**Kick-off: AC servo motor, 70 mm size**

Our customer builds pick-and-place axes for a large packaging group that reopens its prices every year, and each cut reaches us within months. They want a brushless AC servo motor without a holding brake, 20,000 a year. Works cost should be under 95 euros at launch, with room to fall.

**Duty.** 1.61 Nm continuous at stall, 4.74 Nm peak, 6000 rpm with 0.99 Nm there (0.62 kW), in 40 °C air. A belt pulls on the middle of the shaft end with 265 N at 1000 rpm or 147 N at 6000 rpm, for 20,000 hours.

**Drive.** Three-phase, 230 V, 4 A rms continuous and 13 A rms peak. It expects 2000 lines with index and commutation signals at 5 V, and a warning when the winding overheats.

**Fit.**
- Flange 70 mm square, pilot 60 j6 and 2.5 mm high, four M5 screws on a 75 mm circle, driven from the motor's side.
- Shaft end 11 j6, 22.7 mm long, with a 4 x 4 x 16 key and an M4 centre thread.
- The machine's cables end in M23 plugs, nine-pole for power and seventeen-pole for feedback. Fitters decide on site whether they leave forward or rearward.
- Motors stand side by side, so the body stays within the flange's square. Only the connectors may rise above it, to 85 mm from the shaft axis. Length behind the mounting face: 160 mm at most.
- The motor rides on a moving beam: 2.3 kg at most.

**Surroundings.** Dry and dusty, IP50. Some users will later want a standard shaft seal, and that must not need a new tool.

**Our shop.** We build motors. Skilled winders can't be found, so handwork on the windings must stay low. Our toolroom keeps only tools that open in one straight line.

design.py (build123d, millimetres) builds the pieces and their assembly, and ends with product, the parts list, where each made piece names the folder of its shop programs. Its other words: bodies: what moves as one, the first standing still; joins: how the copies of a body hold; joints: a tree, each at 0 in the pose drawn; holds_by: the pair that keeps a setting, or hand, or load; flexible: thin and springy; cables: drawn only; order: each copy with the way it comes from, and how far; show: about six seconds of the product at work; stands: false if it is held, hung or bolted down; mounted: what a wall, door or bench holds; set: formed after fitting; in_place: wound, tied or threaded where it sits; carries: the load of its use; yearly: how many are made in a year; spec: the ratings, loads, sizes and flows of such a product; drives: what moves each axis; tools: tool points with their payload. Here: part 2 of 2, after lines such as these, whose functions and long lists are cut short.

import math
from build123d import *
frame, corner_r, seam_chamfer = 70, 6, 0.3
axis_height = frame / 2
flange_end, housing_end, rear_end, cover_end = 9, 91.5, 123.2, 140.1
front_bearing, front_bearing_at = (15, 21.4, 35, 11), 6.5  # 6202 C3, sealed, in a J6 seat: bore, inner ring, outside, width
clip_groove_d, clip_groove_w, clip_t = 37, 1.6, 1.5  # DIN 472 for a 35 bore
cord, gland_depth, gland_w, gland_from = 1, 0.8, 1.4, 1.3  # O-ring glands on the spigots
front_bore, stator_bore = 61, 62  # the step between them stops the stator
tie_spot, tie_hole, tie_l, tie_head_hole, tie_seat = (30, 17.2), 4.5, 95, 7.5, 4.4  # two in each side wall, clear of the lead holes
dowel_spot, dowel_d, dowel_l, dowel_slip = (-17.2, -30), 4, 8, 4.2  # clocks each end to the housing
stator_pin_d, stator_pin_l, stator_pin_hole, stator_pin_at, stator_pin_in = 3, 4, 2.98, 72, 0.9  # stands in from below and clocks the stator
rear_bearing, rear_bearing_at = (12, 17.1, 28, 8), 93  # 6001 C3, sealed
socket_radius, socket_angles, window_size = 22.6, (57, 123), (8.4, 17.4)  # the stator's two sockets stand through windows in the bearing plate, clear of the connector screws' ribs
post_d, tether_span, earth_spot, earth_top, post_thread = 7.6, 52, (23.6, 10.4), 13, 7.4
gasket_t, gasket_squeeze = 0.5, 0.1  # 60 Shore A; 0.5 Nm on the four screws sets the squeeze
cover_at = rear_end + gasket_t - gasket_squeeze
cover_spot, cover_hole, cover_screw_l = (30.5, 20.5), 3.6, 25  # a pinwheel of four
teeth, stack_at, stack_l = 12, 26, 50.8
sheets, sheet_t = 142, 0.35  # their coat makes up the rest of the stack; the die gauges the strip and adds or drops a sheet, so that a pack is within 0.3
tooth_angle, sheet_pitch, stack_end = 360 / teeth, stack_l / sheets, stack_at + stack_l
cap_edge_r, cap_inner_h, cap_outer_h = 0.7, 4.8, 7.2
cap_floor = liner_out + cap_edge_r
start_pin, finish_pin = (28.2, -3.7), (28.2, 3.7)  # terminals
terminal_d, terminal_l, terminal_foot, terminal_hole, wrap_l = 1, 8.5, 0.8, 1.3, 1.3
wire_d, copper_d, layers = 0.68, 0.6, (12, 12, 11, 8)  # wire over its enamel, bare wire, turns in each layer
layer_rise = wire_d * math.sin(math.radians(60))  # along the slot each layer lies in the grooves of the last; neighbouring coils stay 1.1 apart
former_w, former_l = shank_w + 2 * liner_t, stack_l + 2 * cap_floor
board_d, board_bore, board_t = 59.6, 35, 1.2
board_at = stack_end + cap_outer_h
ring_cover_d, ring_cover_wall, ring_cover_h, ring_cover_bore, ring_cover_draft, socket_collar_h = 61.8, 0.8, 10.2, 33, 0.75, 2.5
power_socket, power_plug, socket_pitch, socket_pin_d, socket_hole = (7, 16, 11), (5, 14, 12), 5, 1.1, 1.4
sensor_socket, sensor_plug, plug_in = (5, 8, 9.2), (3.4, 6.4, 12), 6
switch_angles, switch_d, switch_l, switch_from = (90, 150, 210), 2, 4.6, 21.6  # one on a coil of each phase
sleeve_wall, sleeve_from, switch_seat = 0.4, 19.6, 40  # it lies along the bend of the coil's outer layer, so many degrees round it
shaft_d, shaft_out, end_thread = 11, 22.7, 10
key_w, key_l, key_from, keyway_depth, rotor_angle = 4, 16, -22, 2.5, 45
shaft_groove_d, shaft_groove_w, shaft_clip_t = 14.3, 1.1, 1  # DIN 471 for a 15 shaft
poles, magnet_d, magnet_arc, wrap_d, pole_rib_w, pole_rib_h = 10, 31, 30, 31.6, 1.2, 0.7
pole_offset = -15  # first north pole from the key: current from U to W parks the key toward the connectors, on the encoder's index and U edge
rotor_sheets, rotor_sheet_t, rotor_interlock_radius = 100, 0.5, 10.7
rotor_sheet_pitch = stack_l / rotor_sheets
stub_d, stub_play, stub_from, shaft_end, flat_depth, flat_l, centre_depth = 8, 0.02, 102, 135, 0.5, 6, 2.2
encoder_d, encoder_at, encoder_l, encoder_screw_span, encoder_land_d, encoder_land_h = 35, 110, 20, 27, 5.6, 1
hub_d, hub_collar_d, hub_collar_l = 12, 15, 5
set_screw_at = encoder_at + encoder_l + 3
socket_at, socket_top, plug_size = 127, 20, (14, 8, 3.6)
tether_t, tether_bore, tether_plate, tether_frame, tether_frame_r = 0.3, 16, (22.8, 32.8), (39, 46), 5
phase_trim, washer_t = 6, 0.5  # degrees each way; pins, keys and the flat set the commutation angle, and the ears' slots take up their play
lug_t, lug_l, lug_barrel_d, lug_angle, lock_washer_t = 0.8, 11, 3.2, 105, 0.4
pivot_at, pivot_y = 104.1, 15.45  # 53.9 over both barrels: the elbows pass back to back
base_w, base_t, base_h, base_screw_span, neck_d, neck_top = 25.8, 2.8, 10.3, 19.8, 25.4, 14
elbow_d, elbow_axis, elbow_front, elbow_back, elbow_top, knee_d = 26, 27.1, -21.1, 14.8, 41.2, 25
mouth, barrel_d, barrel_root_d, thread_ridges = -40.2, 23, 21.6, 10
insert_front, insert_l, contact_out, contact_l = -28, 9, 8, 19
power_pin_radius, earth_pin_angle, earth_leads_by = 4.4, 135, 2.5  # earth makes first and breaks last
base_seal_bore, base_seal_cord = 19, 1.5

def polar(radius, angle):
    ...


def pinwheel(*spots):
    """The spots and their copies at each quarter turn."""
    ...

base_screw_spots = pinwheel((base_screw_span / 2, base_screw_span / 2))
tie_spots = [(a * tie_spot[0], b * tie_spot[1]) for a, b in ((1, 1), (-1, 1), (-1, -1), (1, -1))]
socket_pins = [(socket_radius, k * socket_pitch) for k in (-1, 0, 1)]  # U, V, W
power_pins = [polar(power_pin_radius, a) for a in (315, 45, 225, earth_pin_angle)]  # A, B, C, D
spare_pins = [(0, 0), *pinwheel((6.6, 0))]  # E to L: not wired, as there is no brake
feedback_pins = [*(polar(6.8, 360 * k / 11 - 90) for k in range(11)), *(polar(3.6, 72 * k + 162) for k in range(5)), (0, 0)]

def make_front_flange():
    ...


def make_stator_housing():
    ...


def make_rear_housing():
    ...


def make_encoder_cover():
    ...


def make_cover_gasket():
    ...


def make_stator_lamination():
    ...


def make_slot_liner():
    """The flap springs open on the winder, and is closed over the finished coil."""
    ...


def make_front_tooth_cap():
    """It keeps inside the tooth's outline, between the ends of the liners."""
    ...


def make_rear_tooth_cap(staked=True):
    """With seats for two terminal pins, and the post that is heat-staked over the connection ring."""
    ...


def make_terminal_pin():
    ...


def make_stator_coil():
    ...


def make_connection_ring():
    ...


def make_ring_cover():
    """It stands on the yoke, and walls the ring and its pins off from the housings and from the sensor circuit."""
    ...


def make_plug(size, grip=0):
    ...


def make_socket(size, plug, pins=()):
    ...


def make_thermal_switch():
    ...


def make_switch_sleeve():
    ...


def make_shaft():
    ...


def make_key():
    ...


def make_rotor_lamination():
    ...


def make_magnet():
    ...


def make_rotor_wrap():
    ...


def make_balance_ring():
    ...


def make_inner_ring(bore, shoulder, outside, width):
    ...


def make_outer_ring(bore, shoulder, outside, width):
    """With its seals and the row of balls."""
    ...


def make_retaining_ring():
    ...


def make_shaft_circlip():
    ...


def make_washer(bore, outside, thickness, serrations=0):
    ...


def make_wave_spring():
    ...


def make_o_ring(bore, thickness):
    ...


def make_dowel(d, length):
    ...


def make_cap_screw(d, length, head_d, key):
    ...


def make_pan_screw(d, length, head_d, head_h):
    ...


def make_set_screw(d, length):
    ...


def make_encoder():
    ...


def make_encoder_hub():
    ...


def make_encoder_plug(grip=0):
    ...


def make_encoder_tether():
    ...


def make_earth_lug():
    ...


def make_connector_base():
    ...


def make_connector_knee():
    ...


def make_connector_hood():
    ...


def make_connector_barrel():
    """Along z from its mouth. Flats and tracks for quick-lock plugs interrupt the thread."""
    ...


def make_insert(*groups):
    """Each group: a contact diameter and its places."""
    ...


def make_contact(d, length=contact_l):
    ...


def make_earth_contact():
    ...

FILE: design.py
# ---- Places
def station(x, angle=0):
    """On the motor's axis: a piece's z points to the rear, its y up."""
    return Location(Plane((x, 0, axis_height), x_dir=(0, 1, 0), z_dir=(1, 0, 0))) * Rot(0, 0, angle)


def in_barrel(side, x):
    return Pos(0, side * pivot_y, axis_height + elbow_axis) * station(pivot_at + x)


tooth_angles = [k * tooth_angle for k in range(teeth)]
outer_bend = cap_edge_r + wire_d + (len(layers) - 1) * layer_rise
on_bend = polar(outer_bend + switch_d / 2 + sleeve_wall, switch_seat)
switch_beside, switch_at = former_w / 2 - cap_edge_r + on_bend[0], stack_end + cap_floor + len(layers) * wire_d - outer_bend + on_bend[1]
socket_feet = board_at + board_t, stack_end + ring_cover_h
plug_at = socket_feet[0] + power_socket[2] - plug_in
lug_at = housing_end + earth_top
POWER, FEEDBACK = 1, -1  # the side of each connector

if __name__ == "__main__":
    flip = Rot(180, 0, 0)
    stack_middle = stack_at + stack_l / 2
    pivots = [Pos(pivot_at, side * pivot_y, frame) for side in (POWER, FEEDBACK)]
    stator_sheet, rotor_sheet, liner, coil = make_stator_lamination(), make_rotor_lamination(), make_slot_liner(), make_stator_coil()
    front_cap, rear_cap, magnet, balance_ring, dowel = make_front_tooth_cap(), make_rear_tooth_cap(), make_magnet(), make_balance_ring(), make_dowel(dowel_d, dowel_l)
    base, knee, hood, barrel = make_connector_base(), make_connector_knee(), make_connector_hood(), make_connector_barrel()
    power_contact, signal_contact, base_seal = make_contact(2), make_contact(1), make_o_ring(base_seal_bore, base_seal_cord)
    tie_screw, base_screw, post_screw = make_cap_screw(4, tie_l, 7, 3), make_cap_screw(2.5, 8, 4.5, 2), make_cap_screw(3, 6, 5.5, 2.5)
    cover_screw, encoder_screw = make_pan_screw(3, cover_screw_l, 5.6, 2.4), make_pan_screw(2.5, 5, 5, 2.1)
    terminal, switch, sleeve, washer = make_terminal_pin(), make_thermal_switch(), make_switch_sleeve(), make_washer(3.2, 7, washer_t)
    on_socket_circle, outward = Pos(socket_radius, 0), Rot(0, 90, 0)
    assembly = Compound(children=[
        station(0) * make_front_flange(),  # Front flange-1
        station(flange_end) * make_stator_housing(),  # Stator housing-1
        station(housing_end) * make_rear_housing(),  # Rear housing-1
        station(rear_end - gasket_squeeze / 2) * make_cover_gasket(),  # Cover gasket-1
        station(cover_at) * make_encoder_cover(),  # Encoder cover-1
        station(flange_end + gland_from + gland_w / 2) * make_o_ring(front_bore - 2 * cord, cord),  # Front O-ring-1
        station(housing_end - gland_from - gland_w / 2) * make_o_ring(stator_bore - 2 * cord, cord),  # Rear O-ring-1
        *[station(x - dowel_l / 2) * Pos(*dowel_spot) * dowel for x in (flange_end, housing_end)],  # Dowel
        Pos(stator_pin_at, 0, axis_height - stator_bore / 2 + stator_pin_in - stator_pin_l) * make_dowel(stator_pin_d, stator_pin_l),  # Stator pin-1
        *[station(tie_seat) * Pos(*spot) * flip * tie_screw for spot in tie_spots],  # Tie screw
        *[station(cover_end) * Pos(*spot) * cover_screw for spot in pinwheel(cover_spot)],  # Cover screw
        *[station(stack_middle, a) * Rot(turn, 0, 0) * liner for a in tooth_angles for turn in (0, 180)],  # Slot liner
        *[station(stack_at, a) * flip * front_cap for a in tooth_angles],  # Front tooth cap
        *[station(stack_end, a) * rear_cap for a in tooth_angles],  # Rear tooth cap
        *[station(stack_middle, a) * coil for a in tooth_angles],  # Stator coil
        *[station(stack_end + terminal_foot, a) * Pos(*spot) * terminal for a in tooth_angles for spot in (start_pin, finish_pin)],  # Terminal pin
        station(board_at) * make_connection_ring(),  # Connection ring-1
        station(stack_end) * make_ring_cover(),  # Ring cover-1
        *[station(switch_at, a) * Pos(switch_from, switch_beside) * outward * switch for a in switch_angles],  # Thermal switch
        *[station(switch_at, a) * Pos(sleeve_from, switch_beside) * outward * sleeve for a in switch_angles],  # Switch sleeve
        station(socket_feet[0], socket_angles[0]) * on_socket_circle * make_socket(power_socket, power_plug, socket_pins),  # Power socket-1
        station(socket_feet[1], socket_angles[1]) * on_socket_circle * make_socket(sensor_socket, sensor_plug),  # Sensor socket-1
        station(plug_at, socket_angles[0]) * on_socket_circle * make_plug(power_plug),  # Power plug-1
        station(plug_at, socket_angles[1]) * on_socket_circle * make_plug(sensor_plug),  # Sensor plug-1
        station(0, rotor_angle) * make_shaft(),  # Shaft-1
        station(key_from + key_l / 2, rotor_angle) * Pos(shaft_d / 2 - keyway_depth, 0) * make_key(),  # Key-1
        *[station(stack_at, rotor_angle + pole_offset + 360 * k / poles - magnet_arc / 2) * magnet for k in range(poles)],  # Rotor magnet
        station(stack_at) * make_rotor_wrap(),  # Rotor wrap-1
        *[station(x, rotor_angle) * Rot(turn, 0, 0) * balance_ring for x, turn in ((stack_at, 180), (stack_end, 0))],  # Balance ring
        station(front_bearing_at) * make_inner_ring(*front_bearing),  # Front bearing inner-1
        station(front_bearing_at) * make_outer_ring(*front_bearing),  # Front bearing outer-1
        station(front_bearing_at - clip_t, 90) * make_retaining_ring(),  # Retaining ring-1
        station(front_bearing_at - shaft_clip_t, rotor_angle) * make_shaft_circlip(),  # Shaft circlip-1
        station(rear_bearing_at) * make_inner_ring(*rear_bearing),  # Rear bearing inner-1
        station(rear_bearing_at) * make_outer_ring(*rear_bearing),  # Rear bearing outer-1
        station(rear_bearing_at + rear_bearing[3] - 0.1) * make_wave_spring(),  # Wave spring-1
        station(encoder_at) * make_encoder(),  # Encoder-1
        station(encoder_at, rotor_angle) * make_encoder_hub(),  # Encoder hub-1
        station(set_screw_at, rotor_angle) * Pos(stub_d / 2 - flat_depth + 4, 0) * Rot(0, 90, 0) * make_set_screw(3, 4),  # Hub screw-1
        station(encoder_at - tether_t) * make_encoder_tether(),  # Encoder tether-1
        *[station(encoder_at - tether_t, a) * Pos(0, encoder_screw_span / 2) * flip * encoder_screw for a in (0, 180)],  # Encoder screw
        *[station(encoder_at, a) * Pos(tether_span / 2, 0) * washer for a in (0, 180)],  # Tether washer
        *[station(encoder_at + washer_t, a) * Pos(tether_span / 2, 0) * post_screw for a in (0, 180)],  # Tether screw
        station(socket_at) * Pos(0, socket_top) * make_encoder_plug(),  # Encoder plug-1
        station(lug_at) * Location(earth_spot, lug_angle) * make_earth_lug(),  # Earth lug-1
        station(lug_at + lug_t) * Pos(*earth_spot) * make_washer(3.2, 6, lock_washer_t, 9),  # Earth washer-1
        station(lug_at + lug_t + lock_washer_t) * Pos(*earth_spot) * post_screw,  # Earth screw-1
        *[pivot * base for pivot in pivots],  # Connector base
        *[pivot * knee for pivot in pivots],  # Connector knee
        *[pivot * hood for pivot in pivots],  # Connector hood
        *[in_barrel(side, mouth) * barrel for side in (POWER, FEEDBACK)],  # Connector barrel
        *[pivot * Pos(0, 0, 0.4 * base_seal_cord) * base_seal for pivot in pivots],  # Connector O-ring
        *[pivot * Pos(*spot, base_t) * base_screw for pivot in pivots for spot in base_screw_spots],  # Connector screw
        in_barrel(POWER, insert_front) * make_insert((2, power_pins), (1, spare_pins)),  # Power insert-1
        in_barrel(FEEDBACK, insert_front) * make_insert((1, feedback_pins)),  # Feedback insert-1
        *[in_barrel(POWER, insert_front - contact_out) * Pos(*spot) * power_contact for spot in power_pins[:3]],  # Power contact
        in_barrel(POWER, insert_front - contact_out - earth_leads_by) * Location(power_pins[3], earth_pin_angle) * make_earth_contact(),  # Earth contact-1
        *[in_barrel(FEEDBACK, insert_front - contact_out) * Pos(*spot) * signal_contact for spot in feedback_pins],  # Signal contact
        *[in_barrel(POWER, insert_front - contact_out) * Pos(*spot) * signal_contact for spot in spare_pins],  # Signal contact
        *[station(stack_at + k * rotor_sheet_pitch, rotor_angle) * rotor_sheet for k in range(rotor_sheets)],  # Rotor lamination
        *[station(stack_at + k * sheet_pitch, a) * stator_sheet for a in tooth_angles for k in range(sheets)],  # Stator lamination
    ])


# ---- The product
FRONT, REAR, ABOVE, BELOW = [-1, 0, 0], [1, 0, 0], [0, 0, 1], [0, 0, -1]


def copies(name, count, first=1):
    return [f"{name}-{k}" for k in range(first, first + count)]


def put(names, way, travel):
    return {"put": [names] if isinstance(names, str) else names, "from": way, "travel": travel}


def point(x, y, height):
    """A point by its station and its place beside and above the axis."""
    return [x, y, axis_height + height]


def radial(angle):
    return [0, *polar(1, angle)]


def cable(d, colour, route):
    return {"d": d, "finish": f"{colour} plastic", "through": [["frame", at, way] for at, way in route]}


def lead(d, colour, start, side, lane, pin):
    """A receptacle's lead from its plug or lug to the back of a contact. It bows to one side of the swivel: slack for the plug's stroke and for the twist."""
    elbow = "power elbow" if side == POWER else "feedback elbow"
    x, y, z = pivot_at + insert_front - contact_out + contact_l, side * pivot_y + pin[0], frame + elbow_axis + pin[1]
    rise, bend = (pivot_at + lane[0], side * pivot_y + lane[1]), max(4.5 * d, 7)
    wire = cable(d, colour, [*start, ([*rise, frame + base_t], ABOVE)])
    wire["through"] += [[elbow, [rise[0], y, z - bend], ABOVE], [elbow, [rise[0] - bend, y, z], FRONT], [elbow, [x, y, z], FRONT]]
    return wire


def plug_lead(d, colour, side, offset, lean_to, lane, pin):
    """From the back of a stator plug, round and up into the lead hole."""
    angle, back = socket_angles[side != POWER], plug_at + power_plug[2]
    y, height = (a + b for a, b in zip(polar(socket_radius, angle), polar(offset, angle + 90)))
    return lead(d, colour, [(point(back, y, height), REAR), (point(back + 6, y + lean_to, height + 6), [0, lean_to / 6, 1])], side, lane, pin)


def on_coil_ends(x, radius, angle, inward=0, round_way=0, rearward=0):
    """A point of the sensors' wiring, with its direction."""
    return point(x, *polar(radius, angle)), [rearward, *(a + b for a, b in zip(polar(-inward, angle), polar(round_way, angle + 90)))]


def in_sleeve(angle, way):
    """A lead's way along a sleeve, to the bead (1) or from it (-1)."""
    spots = [[a + b for a, b in zip(polar(along, angle), polar(switch_beside - way / 2, angle + 90))] for along in (sleeve_from, switch_from)]
    return [(point(switch_at, *spot), [0, *polar(way, angle)]) for spot in spots[::way]]


def sensor_leads():
    """From the sensor socket through the three beads in series, and back; they are laced to the caps before varnishing."""
    first, last, socket, ring = switch_angles[0], switch_angles[-1], socket_angles[1], ring_cover_bore / 2 - 1.5
    top, foot, turn = socket_feet[1] + 1.4, socket_radius - sensor_socket[0] / 2, (switch_at + socket_feet[1] + 1.4) / 2
    routes = [[on_coil_ends(top, foot, socket - 2, inward=1), on_coil_ends(turn, ring, socket - 8, round_way=-0.6, rearward=-1), *in_sleeve(first, 1)]]
    for a, b in zip(switch_angles, switch_angles[1:]):
        routes.append([*in_sleeve(a, -1), *(on_coil_ends(switch_at, ring, c, round_way=1) for c in (a + 48, b + 1)), *in_sleeve(b, 1)])
    routes.append([*in_sleeve(last, -1), on_coil_ends(turn, ring, last + 8, round_way=-0.8, rearward=1),
                   *(on_coil_ends(top, ring + 1, c, round_way=-1) for c in (last - 15, (last + socket) / 2, socket + 20)), on_coil_ends(top, foot, socket + 2, inward=-1)])
    return [cable(0.9, "white", route) for route in routes]


tooth_stacks = [copies("Stator lamination", sheets, k * sheets + 1) for k in range(teeth)]
rotor_stack, magnets = copies("Rotor lamination", rotor_sheets), copies("Rotor magnet", poles)
power_contacts = copies("Power contact", 3) + ["Earth contact-1"] + copies("Signal contact", len(spare_pins), len(feedback_pins) + 1)
feedback_contacts = copies("Signal contact", len(feedback_pins))
terminals = [copies("Terminal pin", 2, 2 * k + 1) for k in range(teeth)]
rear_screws, front_screws = ([f"Connector screw-{k}" for k, (x, _) in enumerate(2 * base_screw_spots, 1) if x * way > 0] for way in (1, -1))
receptacle = "M23 rotatable right-angle flange receptacle"
encoder = "hollow-shaft optical encoder 35 x 20, bore 8, 2000 lines, A B Z and 10-pole U V W, index and U edge within 2 deg of its set screw facing its socket, 5 V 1 W"

product = {
    "name": "AC servo motor, 70 mm frame",
    "yearly": 20000,
    "pieces": {
        "Front flange": {"folder": "front_flange", "material": "aluminium A380", "finish": "black paint", "inside": "aluminium"},
        "Stator housing": {"folder": "stator_housing", "material": "aluminium 6063-T6", "finish": "black paint", "inside": "aluminium"},
        "Rear housing": {"folder": "rear_housing", "material": "aluminium A380", "finish": "black paint", "inside": "aluminium"},
        "Encoder cover": {"folder": "encoder_cover", "material": "aluminium A380", "finish": "black paint", "inside": "aluminium"},
        "Cover gasket": {"folder": "cover_gasket", "material": "rubber FKM", "finish": "black rubber"},
        # Coated strip to EN 10106. The stator's flux alternates at up to 500 Hz; the rotor's is steady
        "Stator lamination": {"folder": "stator_lamination", "material": "electrical steel M270-35A", "finish": "steel"},
        "Rotor lamination": {"folder": "rotor_lamination", "material": "electrical steel M400-50A", "finish": "steel"},
        "Slot liner": {"folder": "slot_liner", "material": "PPSU", "finish": "white plastic"},
        "Front tooth cap": {"folder": "front_tooth_cap", "material": "PPS-GF40", "finish": "#d9cfb4 plastic"},
        "Rear tooth cap": {"folder": "rear_tooth_cap", "material": "PPS-GF40", "finish": "#d9cfb4 plastic", "set": True},
        "Ring cover": {"folder": "ring_cover", "material": "PPS-GF40", "finish": "#d9cfb4 plastic"},
        "Connection ring": {"folder": "connection_ring", "material": "FR4", "finish": "green plastic"},
        "Shaft": {"folder": "shaft", "material": "steel C45", "finish": "steel",
                  "threads": [{"male": False, "d": 4, "pitch": 0.7, "from": [0, 0, -shaft_out], "to": [0, 0, end_thread - shaft_out]}]},
        "Balance ring": {"folder": "balance_ring", "material": "aluminium 6061-T6", "finish": "aluminium"},
        "Encoder tether": {"folder": "encoder_tether", "material": "stainless spring steel 301", "finish": "stainless steel"},
        # Wire and tape are what is bought: the maker winds the coils and the wrap
        "Stator coil": {"bought": "enamelled copper winding wire 0.6, grade 2, class 200, 5.7 m: wound on the tooth, 43 turns, 0.345 ohm", "material": "copper", "finish": "copper", "grams": 15},
        "Rotor magnet": {"bought": "NdFeB arc magnet N42UH, R15.5 x R12.8 x 30 deg x 50.8", "material": "neodymium", "finish": "nickel", "grams": 7.6},
        "Rotor wrap": {"bought": "resin-impregnated glass banding tape 0.3", "material": "glass fibre", "finish": "#c9c3a5 plastic", "grams": 3},
        "Thermal switch": {"bought": "bead of a PTC triplet DIN 44082, switches at 150 C, 30 V, insulated for 2.5 kV, double-insulated PTFE leads", "finish": "white plastic", "grams": 0.1},
        "Switch sleeve": {"bought": "closed sleeve of wound polyimide film, wall 0.4, 4 kV, 220 C", "material": "polyimide", "finish": "#c07a1e plastic", "grams": 0.04},
        "Terminal pin": {"bought": "tinned terminal pin 1 x 8.5, pointed, with knurled foot", "material": "phosphor bronze", "finish": "tin", "grams": 0.06},
        "Power socket": {"bought": "keyed latching board socket, 3 ways, pitch 5, 400 V 16 A, 150 C", "material": "PPS-GF40", "finish": "black plastic", "grams": 1.6},
        "Power plug": {"bought": "keyed latching crimp plug, 3 ways, pitch 5, 400 V 16 A, 150 C", "material": "PPS-GF40", "finish": "black plastic", "grams": 1.2},
        "Sensor socket": {"bought": "keyed latching crimp socket, 2 ways, side entry, 150 C", "material": "PPS-GF40", "finish": "white plastic", "grams": 0.4},
        "Sensor plug": {"bought": "keyed latching crimp plug, 2 ways, 150 C", "material": "PPS-GF40", "finish": "white plastic", "grams": 0.3},
        "Key": {"bought": "parallel key DIN 6885 A 4x4x16", "material": "steel C45", "finish": "steel", "grams": 1.9},
        # C3: the tight journals and the rotor's heat take up part of the bearings' clearance
        "Front bearing inner": {"bought": "BEARING 6202 C3, sealed", "material": "steel", "finish": "steel"},
        "Front bearing outer": {"bought": "BEARING 6202 C3, sealed", "material": "steel", "finish": "steel"},
        "Rear bearing inner": {"bought": "BEARING 6001 C3, sealed", "material": "steel", "finish": "steel"},
        "Rear bearing outer": {"bought": "BEARING 6001 C3, sealed", "material": "steel", "finish": "steel"},
        "Retaining ring": {"bought": "internal circlip DIN 472 35x1.5", "material": "spring steel", "finish": "blackened steel", "grams": 3.5, "flexible": True},
        "Shaft circlip": {"bought": "external circlip DIN 471 15x1", "material": "spring steel", "finish": "blackened steel", "grams": 0.7, "flexible": True},
        "Wave spring": {"bought": "bearing preload wave spring washer 22 x 27.4 x 0.3, free height 3, 40 N at 2", "material": "spring steel", "finish": "blackened steel", "grams": 0.5, "flexible": True},
        "Front O-ring": {"bought": "ORING 59x1", "material": "rubber FKM"},
        "Rear O-ring": {"bought": "ORING 60x1", "material": "rubber FKM"},
        "Connector O-ring": {"bought": "ORING 19x1.5", "material": "rubber FKM"},
        "Dowel": {"bought": "ISO2338 4x8"},
        "Stator pin": {"bought": "ISO2338 3x4"},
        # Every screw but the earth screw, which has its serrated washer, comes with a locking patch to DIN 267-27. Tie screws: 12.9, 1.5 Nm.
        "Tie screw": {"bought": "ISO4762 M4x95", "finish": "blackened steel"},
        "Cover screw": {"bought": "ISO7045 M3x25", "finish": "blackened steel"},
        "Connector screw": {"bought": "ISO4762 M2.5x8", "finish": "blackened steel"},
        "Tether screw": {"bought": "ISO4762 M3x6"},
        "Tether washer": {"bought": "ISO7089 M3"},
        "Earth screw": {"bought": "ISO4762 M3x6"},
        "Earth washer": {"bought": "serrated lock washer DIN 6798 A 3.2", "material": "spring steel", "finish": "zinc steel", "grams": 0.06},
        "Encoder screw": {"bought": "ISO7045 M2.5x5"},
        "Hub screw": {"bought": "ISO4026 M3x4"},
        "Earth lug": {"bought": "crimp ring terminal M3, 0.5 to 1 mm2", "material": "copper", "finish": "tin", "grams": 0.6},
        "Encoder": {"bought": encoder, "finish": "dark grey plastic", "grams": 40,
                    "threads": [{"male": False, "d": 2.5, "pitch": 0.45, "from": [0, y, 0], "to": [0, y, 6]} for y in (encoder_screw_span / 2, -encoder_screw_span / 2)]},
        "Encoder hub": {"bought": encoder, "finish": "stainless steel", "grams": 14,
                        "threads": [{"male": False, "d": 3, "pitch": 0.5, "from": [hub_collar_d / 2, 0, set_screw_at - encoder_at], "to": [stub_d / 2 - flat_depth, 0, set_screw_at - encoder_at]}]},
        "Encoder plug": {"bought": "keyed crimp plug, 14 ways", "material": "PA6", "finish": "white plastic", "grams": 0.6},
        "Connector base": {"bought": receptacle, "material": "zinc", "finish": "black paint", "grams": 20},
        "Connector knee": {"bought": receptacle, "material": "zinc", "finish": "black paint", "grams": 22},
        "Connector hood": {"bought": receptacle, "material": "zinc", "finish": "black paint", "grams": 20},
        "Connector barrel": {"bought": receptacle, "material": "zinc", "finish": "nickel", "grams": 12},
        "Power insert": {"bought": "M23 power connector insert, 9 ways, 630 V 30 A", "material": "PA6", "finish": "black plastic", "grams": 3},
        "Feedback insert": {"bought": "M23 signal connector insert, 17 ways", "material": "PA6", "finish": "black plastic", "grams": 3},
        "Power contact": {"bought": "crimp pin contact 2 mm, 30 A", "material": "brass", "finish": "gold", "grams": 0.5},
        "Earth contact": {"bought": "leading earth crimp pin contact 2 mm, 30 A, with shell spring", "material": "brass", "finish": "gold", "grams": 0.6},
        "Signal contact": {"bought": "crimp pin contact 1 mm, 7 A", "material": "brass", "finish": "gold", "grams": 0.13},
    },
    "bodies": {
        "frame": ["Front flange-1"],
        "rotor": ["Shaft-1", "Key-1", "Shaft circlip-1", *rotor_stack, *magnets, "Rotor wrap-1", *copies("Balance ring", 2), "Front bearing inner-1", "Rear bearing inner-1", "Encoder hub-1", "Hub screw-1"],
        "power elbow": ["Connector knee-1", "Connector hood-1", "Connector barrel-1", "Power insert-1", *power_contacts],
        "feedback elbow": ["Connector knee-2", "Connector hood-2", "Connector barrel-2", "Feedback insert-1", *feedback_contacts],
    },
    "joins": [
        *([a, b, "press"] for stack in (*tooth_stacks, rotor_stack) for a, b in zip(stack, stack[1:])),  # interlocked in the die
        *([stack[0], "Stator housing-1", "glue"] for stack in tooth_stacks),  # shrunk onto every sheet, over 180 C resin
        *(join for k, stack in enumerate(tooth_stacks, 1) for join in (  # impregnating varnish bonds each wound tooth
            [f"Front tooth cap-{k}", stack[0], "glue"], [f"Rear tooth cap-{k}", stack[-1], "glue"], [f"Stator coil-{k}", f"Rear tooth cap-{k}", "glue"],
            [f"Slot liner-{2 * k - 1}", f"Stator coil-{k}", "glue"], [f"Slot liner-{2 * k}", f"Stator coil-{k}", "glue"],
            [f"Rear tooth cap-{k}", "Connection ring-1", "stake"])),
        *(join for k, pair in enumerate(terminals, 1) for pin in pair for join in (
            [pin, f"Rear tooth cap-{k}", "press"], [f"Stator coil-{k}", pin, "solder"], [pin, "Connection ring-1", "solder"])),
        *(join for k, angle in enumerate(switch_angles, 1) for join in (
            [f"Thermal switch-{k}", f"Switch sleeve-{k}", "glue"], [f"Switch sleeve-{k}", f"Stator coil-{tooth_angles.index(angle) + 1}", "glue"])),
        ["Power socket-1", "Connection ring-1", "solder"], ["Ring cover-1", tooth_stacks[0][-1], "glue"], ["Sensor socket-1", "Ring cover-1", "glue"],
        ["Stator pin-1", "Stator housing-1", "press"],
        [rotor_stack[0], "Shaft-1", "glue"], [rotor_stack[-1], "Shaft-1", "glue"],  # every sheet is keyed and bonded to the shaft
        *([name, other, "glue"] for name in magnets for other in ("Balance ring-1", "Balance ring-2", "Rotor wrap-1")),  # their main bond is the epoxy bed on the core
        *([name, "Shaft-1", "press"] for name in ("Key-1", "Balance ring-1", "Balance ring-2", "Front bearing inner-1", "Rear bearing inner-1")),
        ["Dowel-1", "Front flange-1", "press"], ["Dowel-2", "Rear housing-1", "press"],  # m6 in H7, a transition fit; blind holes shut them in
        # Each plug is held by its socket's own latch
        ["Encoder plug-1", "Encoder-1", "press"], ["Power plug-1", "Power socket-1", "press"], ["Sensor plug-1", "Sensor socket-1", "press"],
        # Inserts and contacts latch in by their own clips and lances
        ["Power insert-1", "Connector barrel-1", "press"], ["Feedback insert-1", "Connector barrel-2", "press"],
        *([name, "Power insert-1", "press"] for name in power_contacts),
        *([name, "Feedback insert-1", "press"] for name in feedback_contacts),
    ],
    "joints": [
        {"name": "shaft", "type": "hinge", "on": "frame", "moves": "rotor", "at": point(front_bearing_at, 0, 0), "axis": REAR},
        {"name": "power swivel", "type": "hinge", "on": "frame", "moves": "power elbow", "at": [pivot_at, pivot_y, frame + neck_top], "axis": [0, 0, -1],
         "range": [0, 180], "holds_by": ["Connector base-1", "Connector knee-1"]},
        {"name": "feedback swivel", "type": "hinge", "on": "frame", "moves": "feedback elbow", "at": [pivot_at, -pivot_y, frame + neck_top], "axis": ABOVE,
         "range": [0, 180], "holds_by": ["Connector base-2", "Connector knee-2"]},
    ],
    "drives": [{"joint": "shaft", "by": ["Stator coil-1", "Rotor magnet-1"], "rated": 1.61, "peak": 4.74, "speed": 36000, "brake": False}],  # rated at stall; 0.99 Nm at full speed
    "tools": [{"on": "Shaft-1", "at": point(-shaft_out / 2, 0, 0), "payload_kg": 15}],  # radial load at 6000 rpm
    # Rails. The drive, with its fuses and its stop circuit, stands in a cabinet of its own.
    #   230 V three-phase from the drive, 3.2 A rms at stall, 11 A rms peak: power pins A, B, C, three 0.5 mm2 PTFE leads, power plug and socket, connection ring, coils
    #   earth: leading power pin D with its spring to the shell, green-yellow lead, lug on a bare post of the rear housing; bare joint faces and screw seats bond the other shells
    #   5 V 0.2 A from the drive: feedback pins 9, 10, in the 11-core encoder lead with A, B, Z (pins 1 to 6) and commutation (15 to 17)
    #   thermal triplet to the drive's input, 24 V 10 mA: feedback pins 13, 14, white pair, sensor plug and socket; double insulation from the winding, tested at 3 kV
    "cables": [
        plug_lead(1.4, "brown", POWER, -socket_pitch, 0, (2, 1.6), power_pins[0]),
        plug_lead(1.4, "black", POWER, 0, 1, (4, -0.6), power_pins[1]),
        plug_lead(1.4, "blue", POWER, socket_pitch, 2, (2, -3.6), power_pins[2]),
        lead(1.4, "#8fb820", [(point(lug_at + lug_barrel_d / 2, *(a + b for a, b in zip(earth_spot, polar(lug_l, lug_angle)))), radial(lug_angle))], POWER, (6, 3), power_pins[3]),
        *sensor_leads(),
        plug_lead(0.9, "white", FEEDBACK, -1.2, -5, (3, -2), feedback_pins[13]),
        plug_lead(0.9, "white", FEEDBACK, 1.2, -5, (3, -3.5), feedback_pins[12]),
        lead(3, "grey", [(point(socket_at - plug_size[2] / 2, -5, socket_top + 2.2), FRONT), (point(encoder_at + 1, -10.5, 25.5), [-1, -0.35, 0.35])], FEEDBACK, (-3, 0.5), feedback_pins[16]),
    ],
    "order": [
        # The packs are stacked and counted inside the stamping die, a sheet a stroke; the assembly line handles thirteen finished packs.
        *({"group": f"tooth pack {k}", "steps": [put(sheet, REAR, 1) for sheet in stack]} for k, stack in enumerate(tooth_stacks, 1)),
        {"group": "rotor pack", "steps": [put(sheet, REAR, 1) for sheet in rotor_stack]},
        *({"group": f"tooth {k}", "steps": [
            {"put": [f"@tooth pack {k}"]},
            put(f"Slot liner-{2 * k - 1}", radial(angle + 90), 10), put(f"Slot liner-{2 * k}", radial(angle - 90), 10),
            put(f"Front tooth cap-{k}", FRONT, 10), put(f"Rear tooth cap-{k}", REAR, 10), put(pins, REAR, 10),
            {"put": [f"Stator coil-{k}"], "in_place": "wound"}]} for k, (pins, angle) in enumerate(zip(terminals, tooth_angles), 1)),
        *({"group": f"sensor {k}", "steps": [{"put": [f"Thermal switch-{k}"]}, put(f"Switch sleeve-{k}", radial(angle), 10)]} for k, angle in enumerate(switch_angles, 1)),
        {"group": "ring", "steps": [{"put": ["Connection ring-1"]}, put("Power socket-1", REAR, 5)]},
        {"group": "shell", "steps": [{"put": ["Stator housing-1"]}, put("Stator pin-1", BELOW, 10)]},
        {"group": "rotor", "steps": [
            {"put": ["Shaft-1"]}, put("Balance ring-1", REAR, 120), put("@rotor pack", REAR, 115),
            *(put(name, radial(rotor_angle + pole_offset + 360 * k / poles), 15) for k, name in enumerate(magnets)),
            put("Balance ring-2", REAR, 65), {"put": ["Rotor wrap-1"], "in_place": "wound"},
            put(["Rear bearing inner-1", "Rear bearing outer-1"], REAR, 50)]},
        {"group": "rear end", "steps": [{"put": ["Rear housing-1"]}, put("Dowel-2", FRONT, 15), put("Rear O-ring-1", FRONT, 10), put("Wave spring-1", FRONT, 25)]},
        {"group": "encoder", "steps": [{"put": ["Encoder-1", "Encoder hub-1"]}, put("Encoder tether-1", FRONT, 10), put(copies("Encoder screw", 2), FRONT, 10)]},
        # Each receptacle is wired on the bench: its leads' plugs and lug go in at the mouth ahead of the insert, and later through the lead hole.
        {"group": "power pins", "steps": [{"put": ["Power insert-1"]}, put(power_contacts, REAR, 25)]},
        {"group": "feedback pins", "steps": [{"put": ["Feedback insert-1"]}, put(feedback_contacts, REAR, 25)]},
        *({"group": f"{name} receptacle", "steps": [
            {"put": [f"Connector {part}-{k}" for part in ("base", "knee", "hood", "barrel")]}, put(f"Connector O-ring-{k}", BELOW, 5), put(f"@{name} pins", FRONT, 30)]}
          for k, name in enumerate(("power", "feedback"), 1)),
        {"group": "front end", "steps": [
            {"put": ["Front flange-1"]}, put(["Front bearing inner-1", "Front bearing outer-1"], FRONT, 25), put("Retaining ring-1", FRONT, 15),
            put("Dowel-1", REAR, 20), put("Front O-ring-1", REAR, 15),
            put("@rotor", REAR, 50), put("Shaft circlip-1", FRONT, 35)]},  # a sleeve backs the inner ring while the shaft is pressed in
        *({"put": [f"@tooth {k}"], "path": [radial(angle + 90 - tooth_angle / 2), [0, *polar(20, angle)]]} for k, angle in enumerate(tooth_angles[:-1], 1)),
        put(f"@tooth {teeth}", REAR, 70),
        *(put(f"@sensor {k}", REAR, 10) for k in range(1, len(switch_angles) + 1)),
        put("@ring", REAR, 15), put("Ring cover-1", REAR, 25), put("Sensor socket-1", REAR, 10),
        put("@shell", FRONT, 90),  # warm, with its pin in the groove of the fifth tooth from the one under the power socket
        put("@front end", FRONT, 135), put("@rear end", REAR, 55), put(copies("Tie screw", 4), FRONT, 105),
        put("@power receptacle", ABOVE, 15), put("@feedback receptacle", ABOVE, 15),
        put(rear_screws, ABOVE, 45),  # through the elbows' flutes
        put(["Power plug-1", "Sensor plug-1"], REAR, 35),
        put("Earth lug-1", REAR, 35), put("Earth washer-1", REAR, 35), put("Earth screw-1", REAR, 40),
        put("@encoder", REAR, 35), put("Hub screw-1", radial(rotor_angle), 15), put("Encoder plug-1", ABOVE, 25),
        put(copies("Tether washer", 2), REAR, 35), put(copies("Tether screw", 2), REAR, 35),  # tightened once the encoder is phased, with direct current from U to W holding the rotor
        put("Cover gasket-1", REAR, 20), put("Encoder cover-1", REAR, 25), put(copies("Cover screw", 4), REAR, 30), put("Key-1", radial(rotor_angle), 10),
        put(front_screws, ABOVE, 45),  # each elbow is swivelled to 180 degrees, which brings its flutes over these, and then back
    ],
    "show": [
        {"move": {"shaft": 720}, "seconds": 1.6},
        {"move": {"shaft": 630}, "seconds": 0.5},
        {"move": {"feedback swivel": 180}, "seconds": 0.8},
        {"move": {"power swivel": 180}, "seconds": 0.8},
        {"move": {"shaft": 0}, "seconds": 1.4},
        {"move": {"power swivel": 0}, "seconds": 0.7},
        {"move": {"feedback swivel": 0}, "seconds": 0.7},
    ],
    "carries": [{"on": ["Shaft-1"], "newtons": 265}],  # belt pull of 27 kg at 1000 rpm
    "stands": False,
    "mounted": ["Front flange-1"],
    "spec": {"size": [165.2, frame, 111.2], "grams": 2000, "volts": 230, "watts": 620, "ip": 50, "mates": [["Front flange-1", "PCD 75"], ["Shaft-1", "M4"]],
             "loads": [{"joint": "shaft", "newton_metres": 4.74}, {"on": "Shaft-1", "newtons": 265, "way": [0, 0, -1], "at": point(-shaft_out / 2, 0, 0)}]},
}
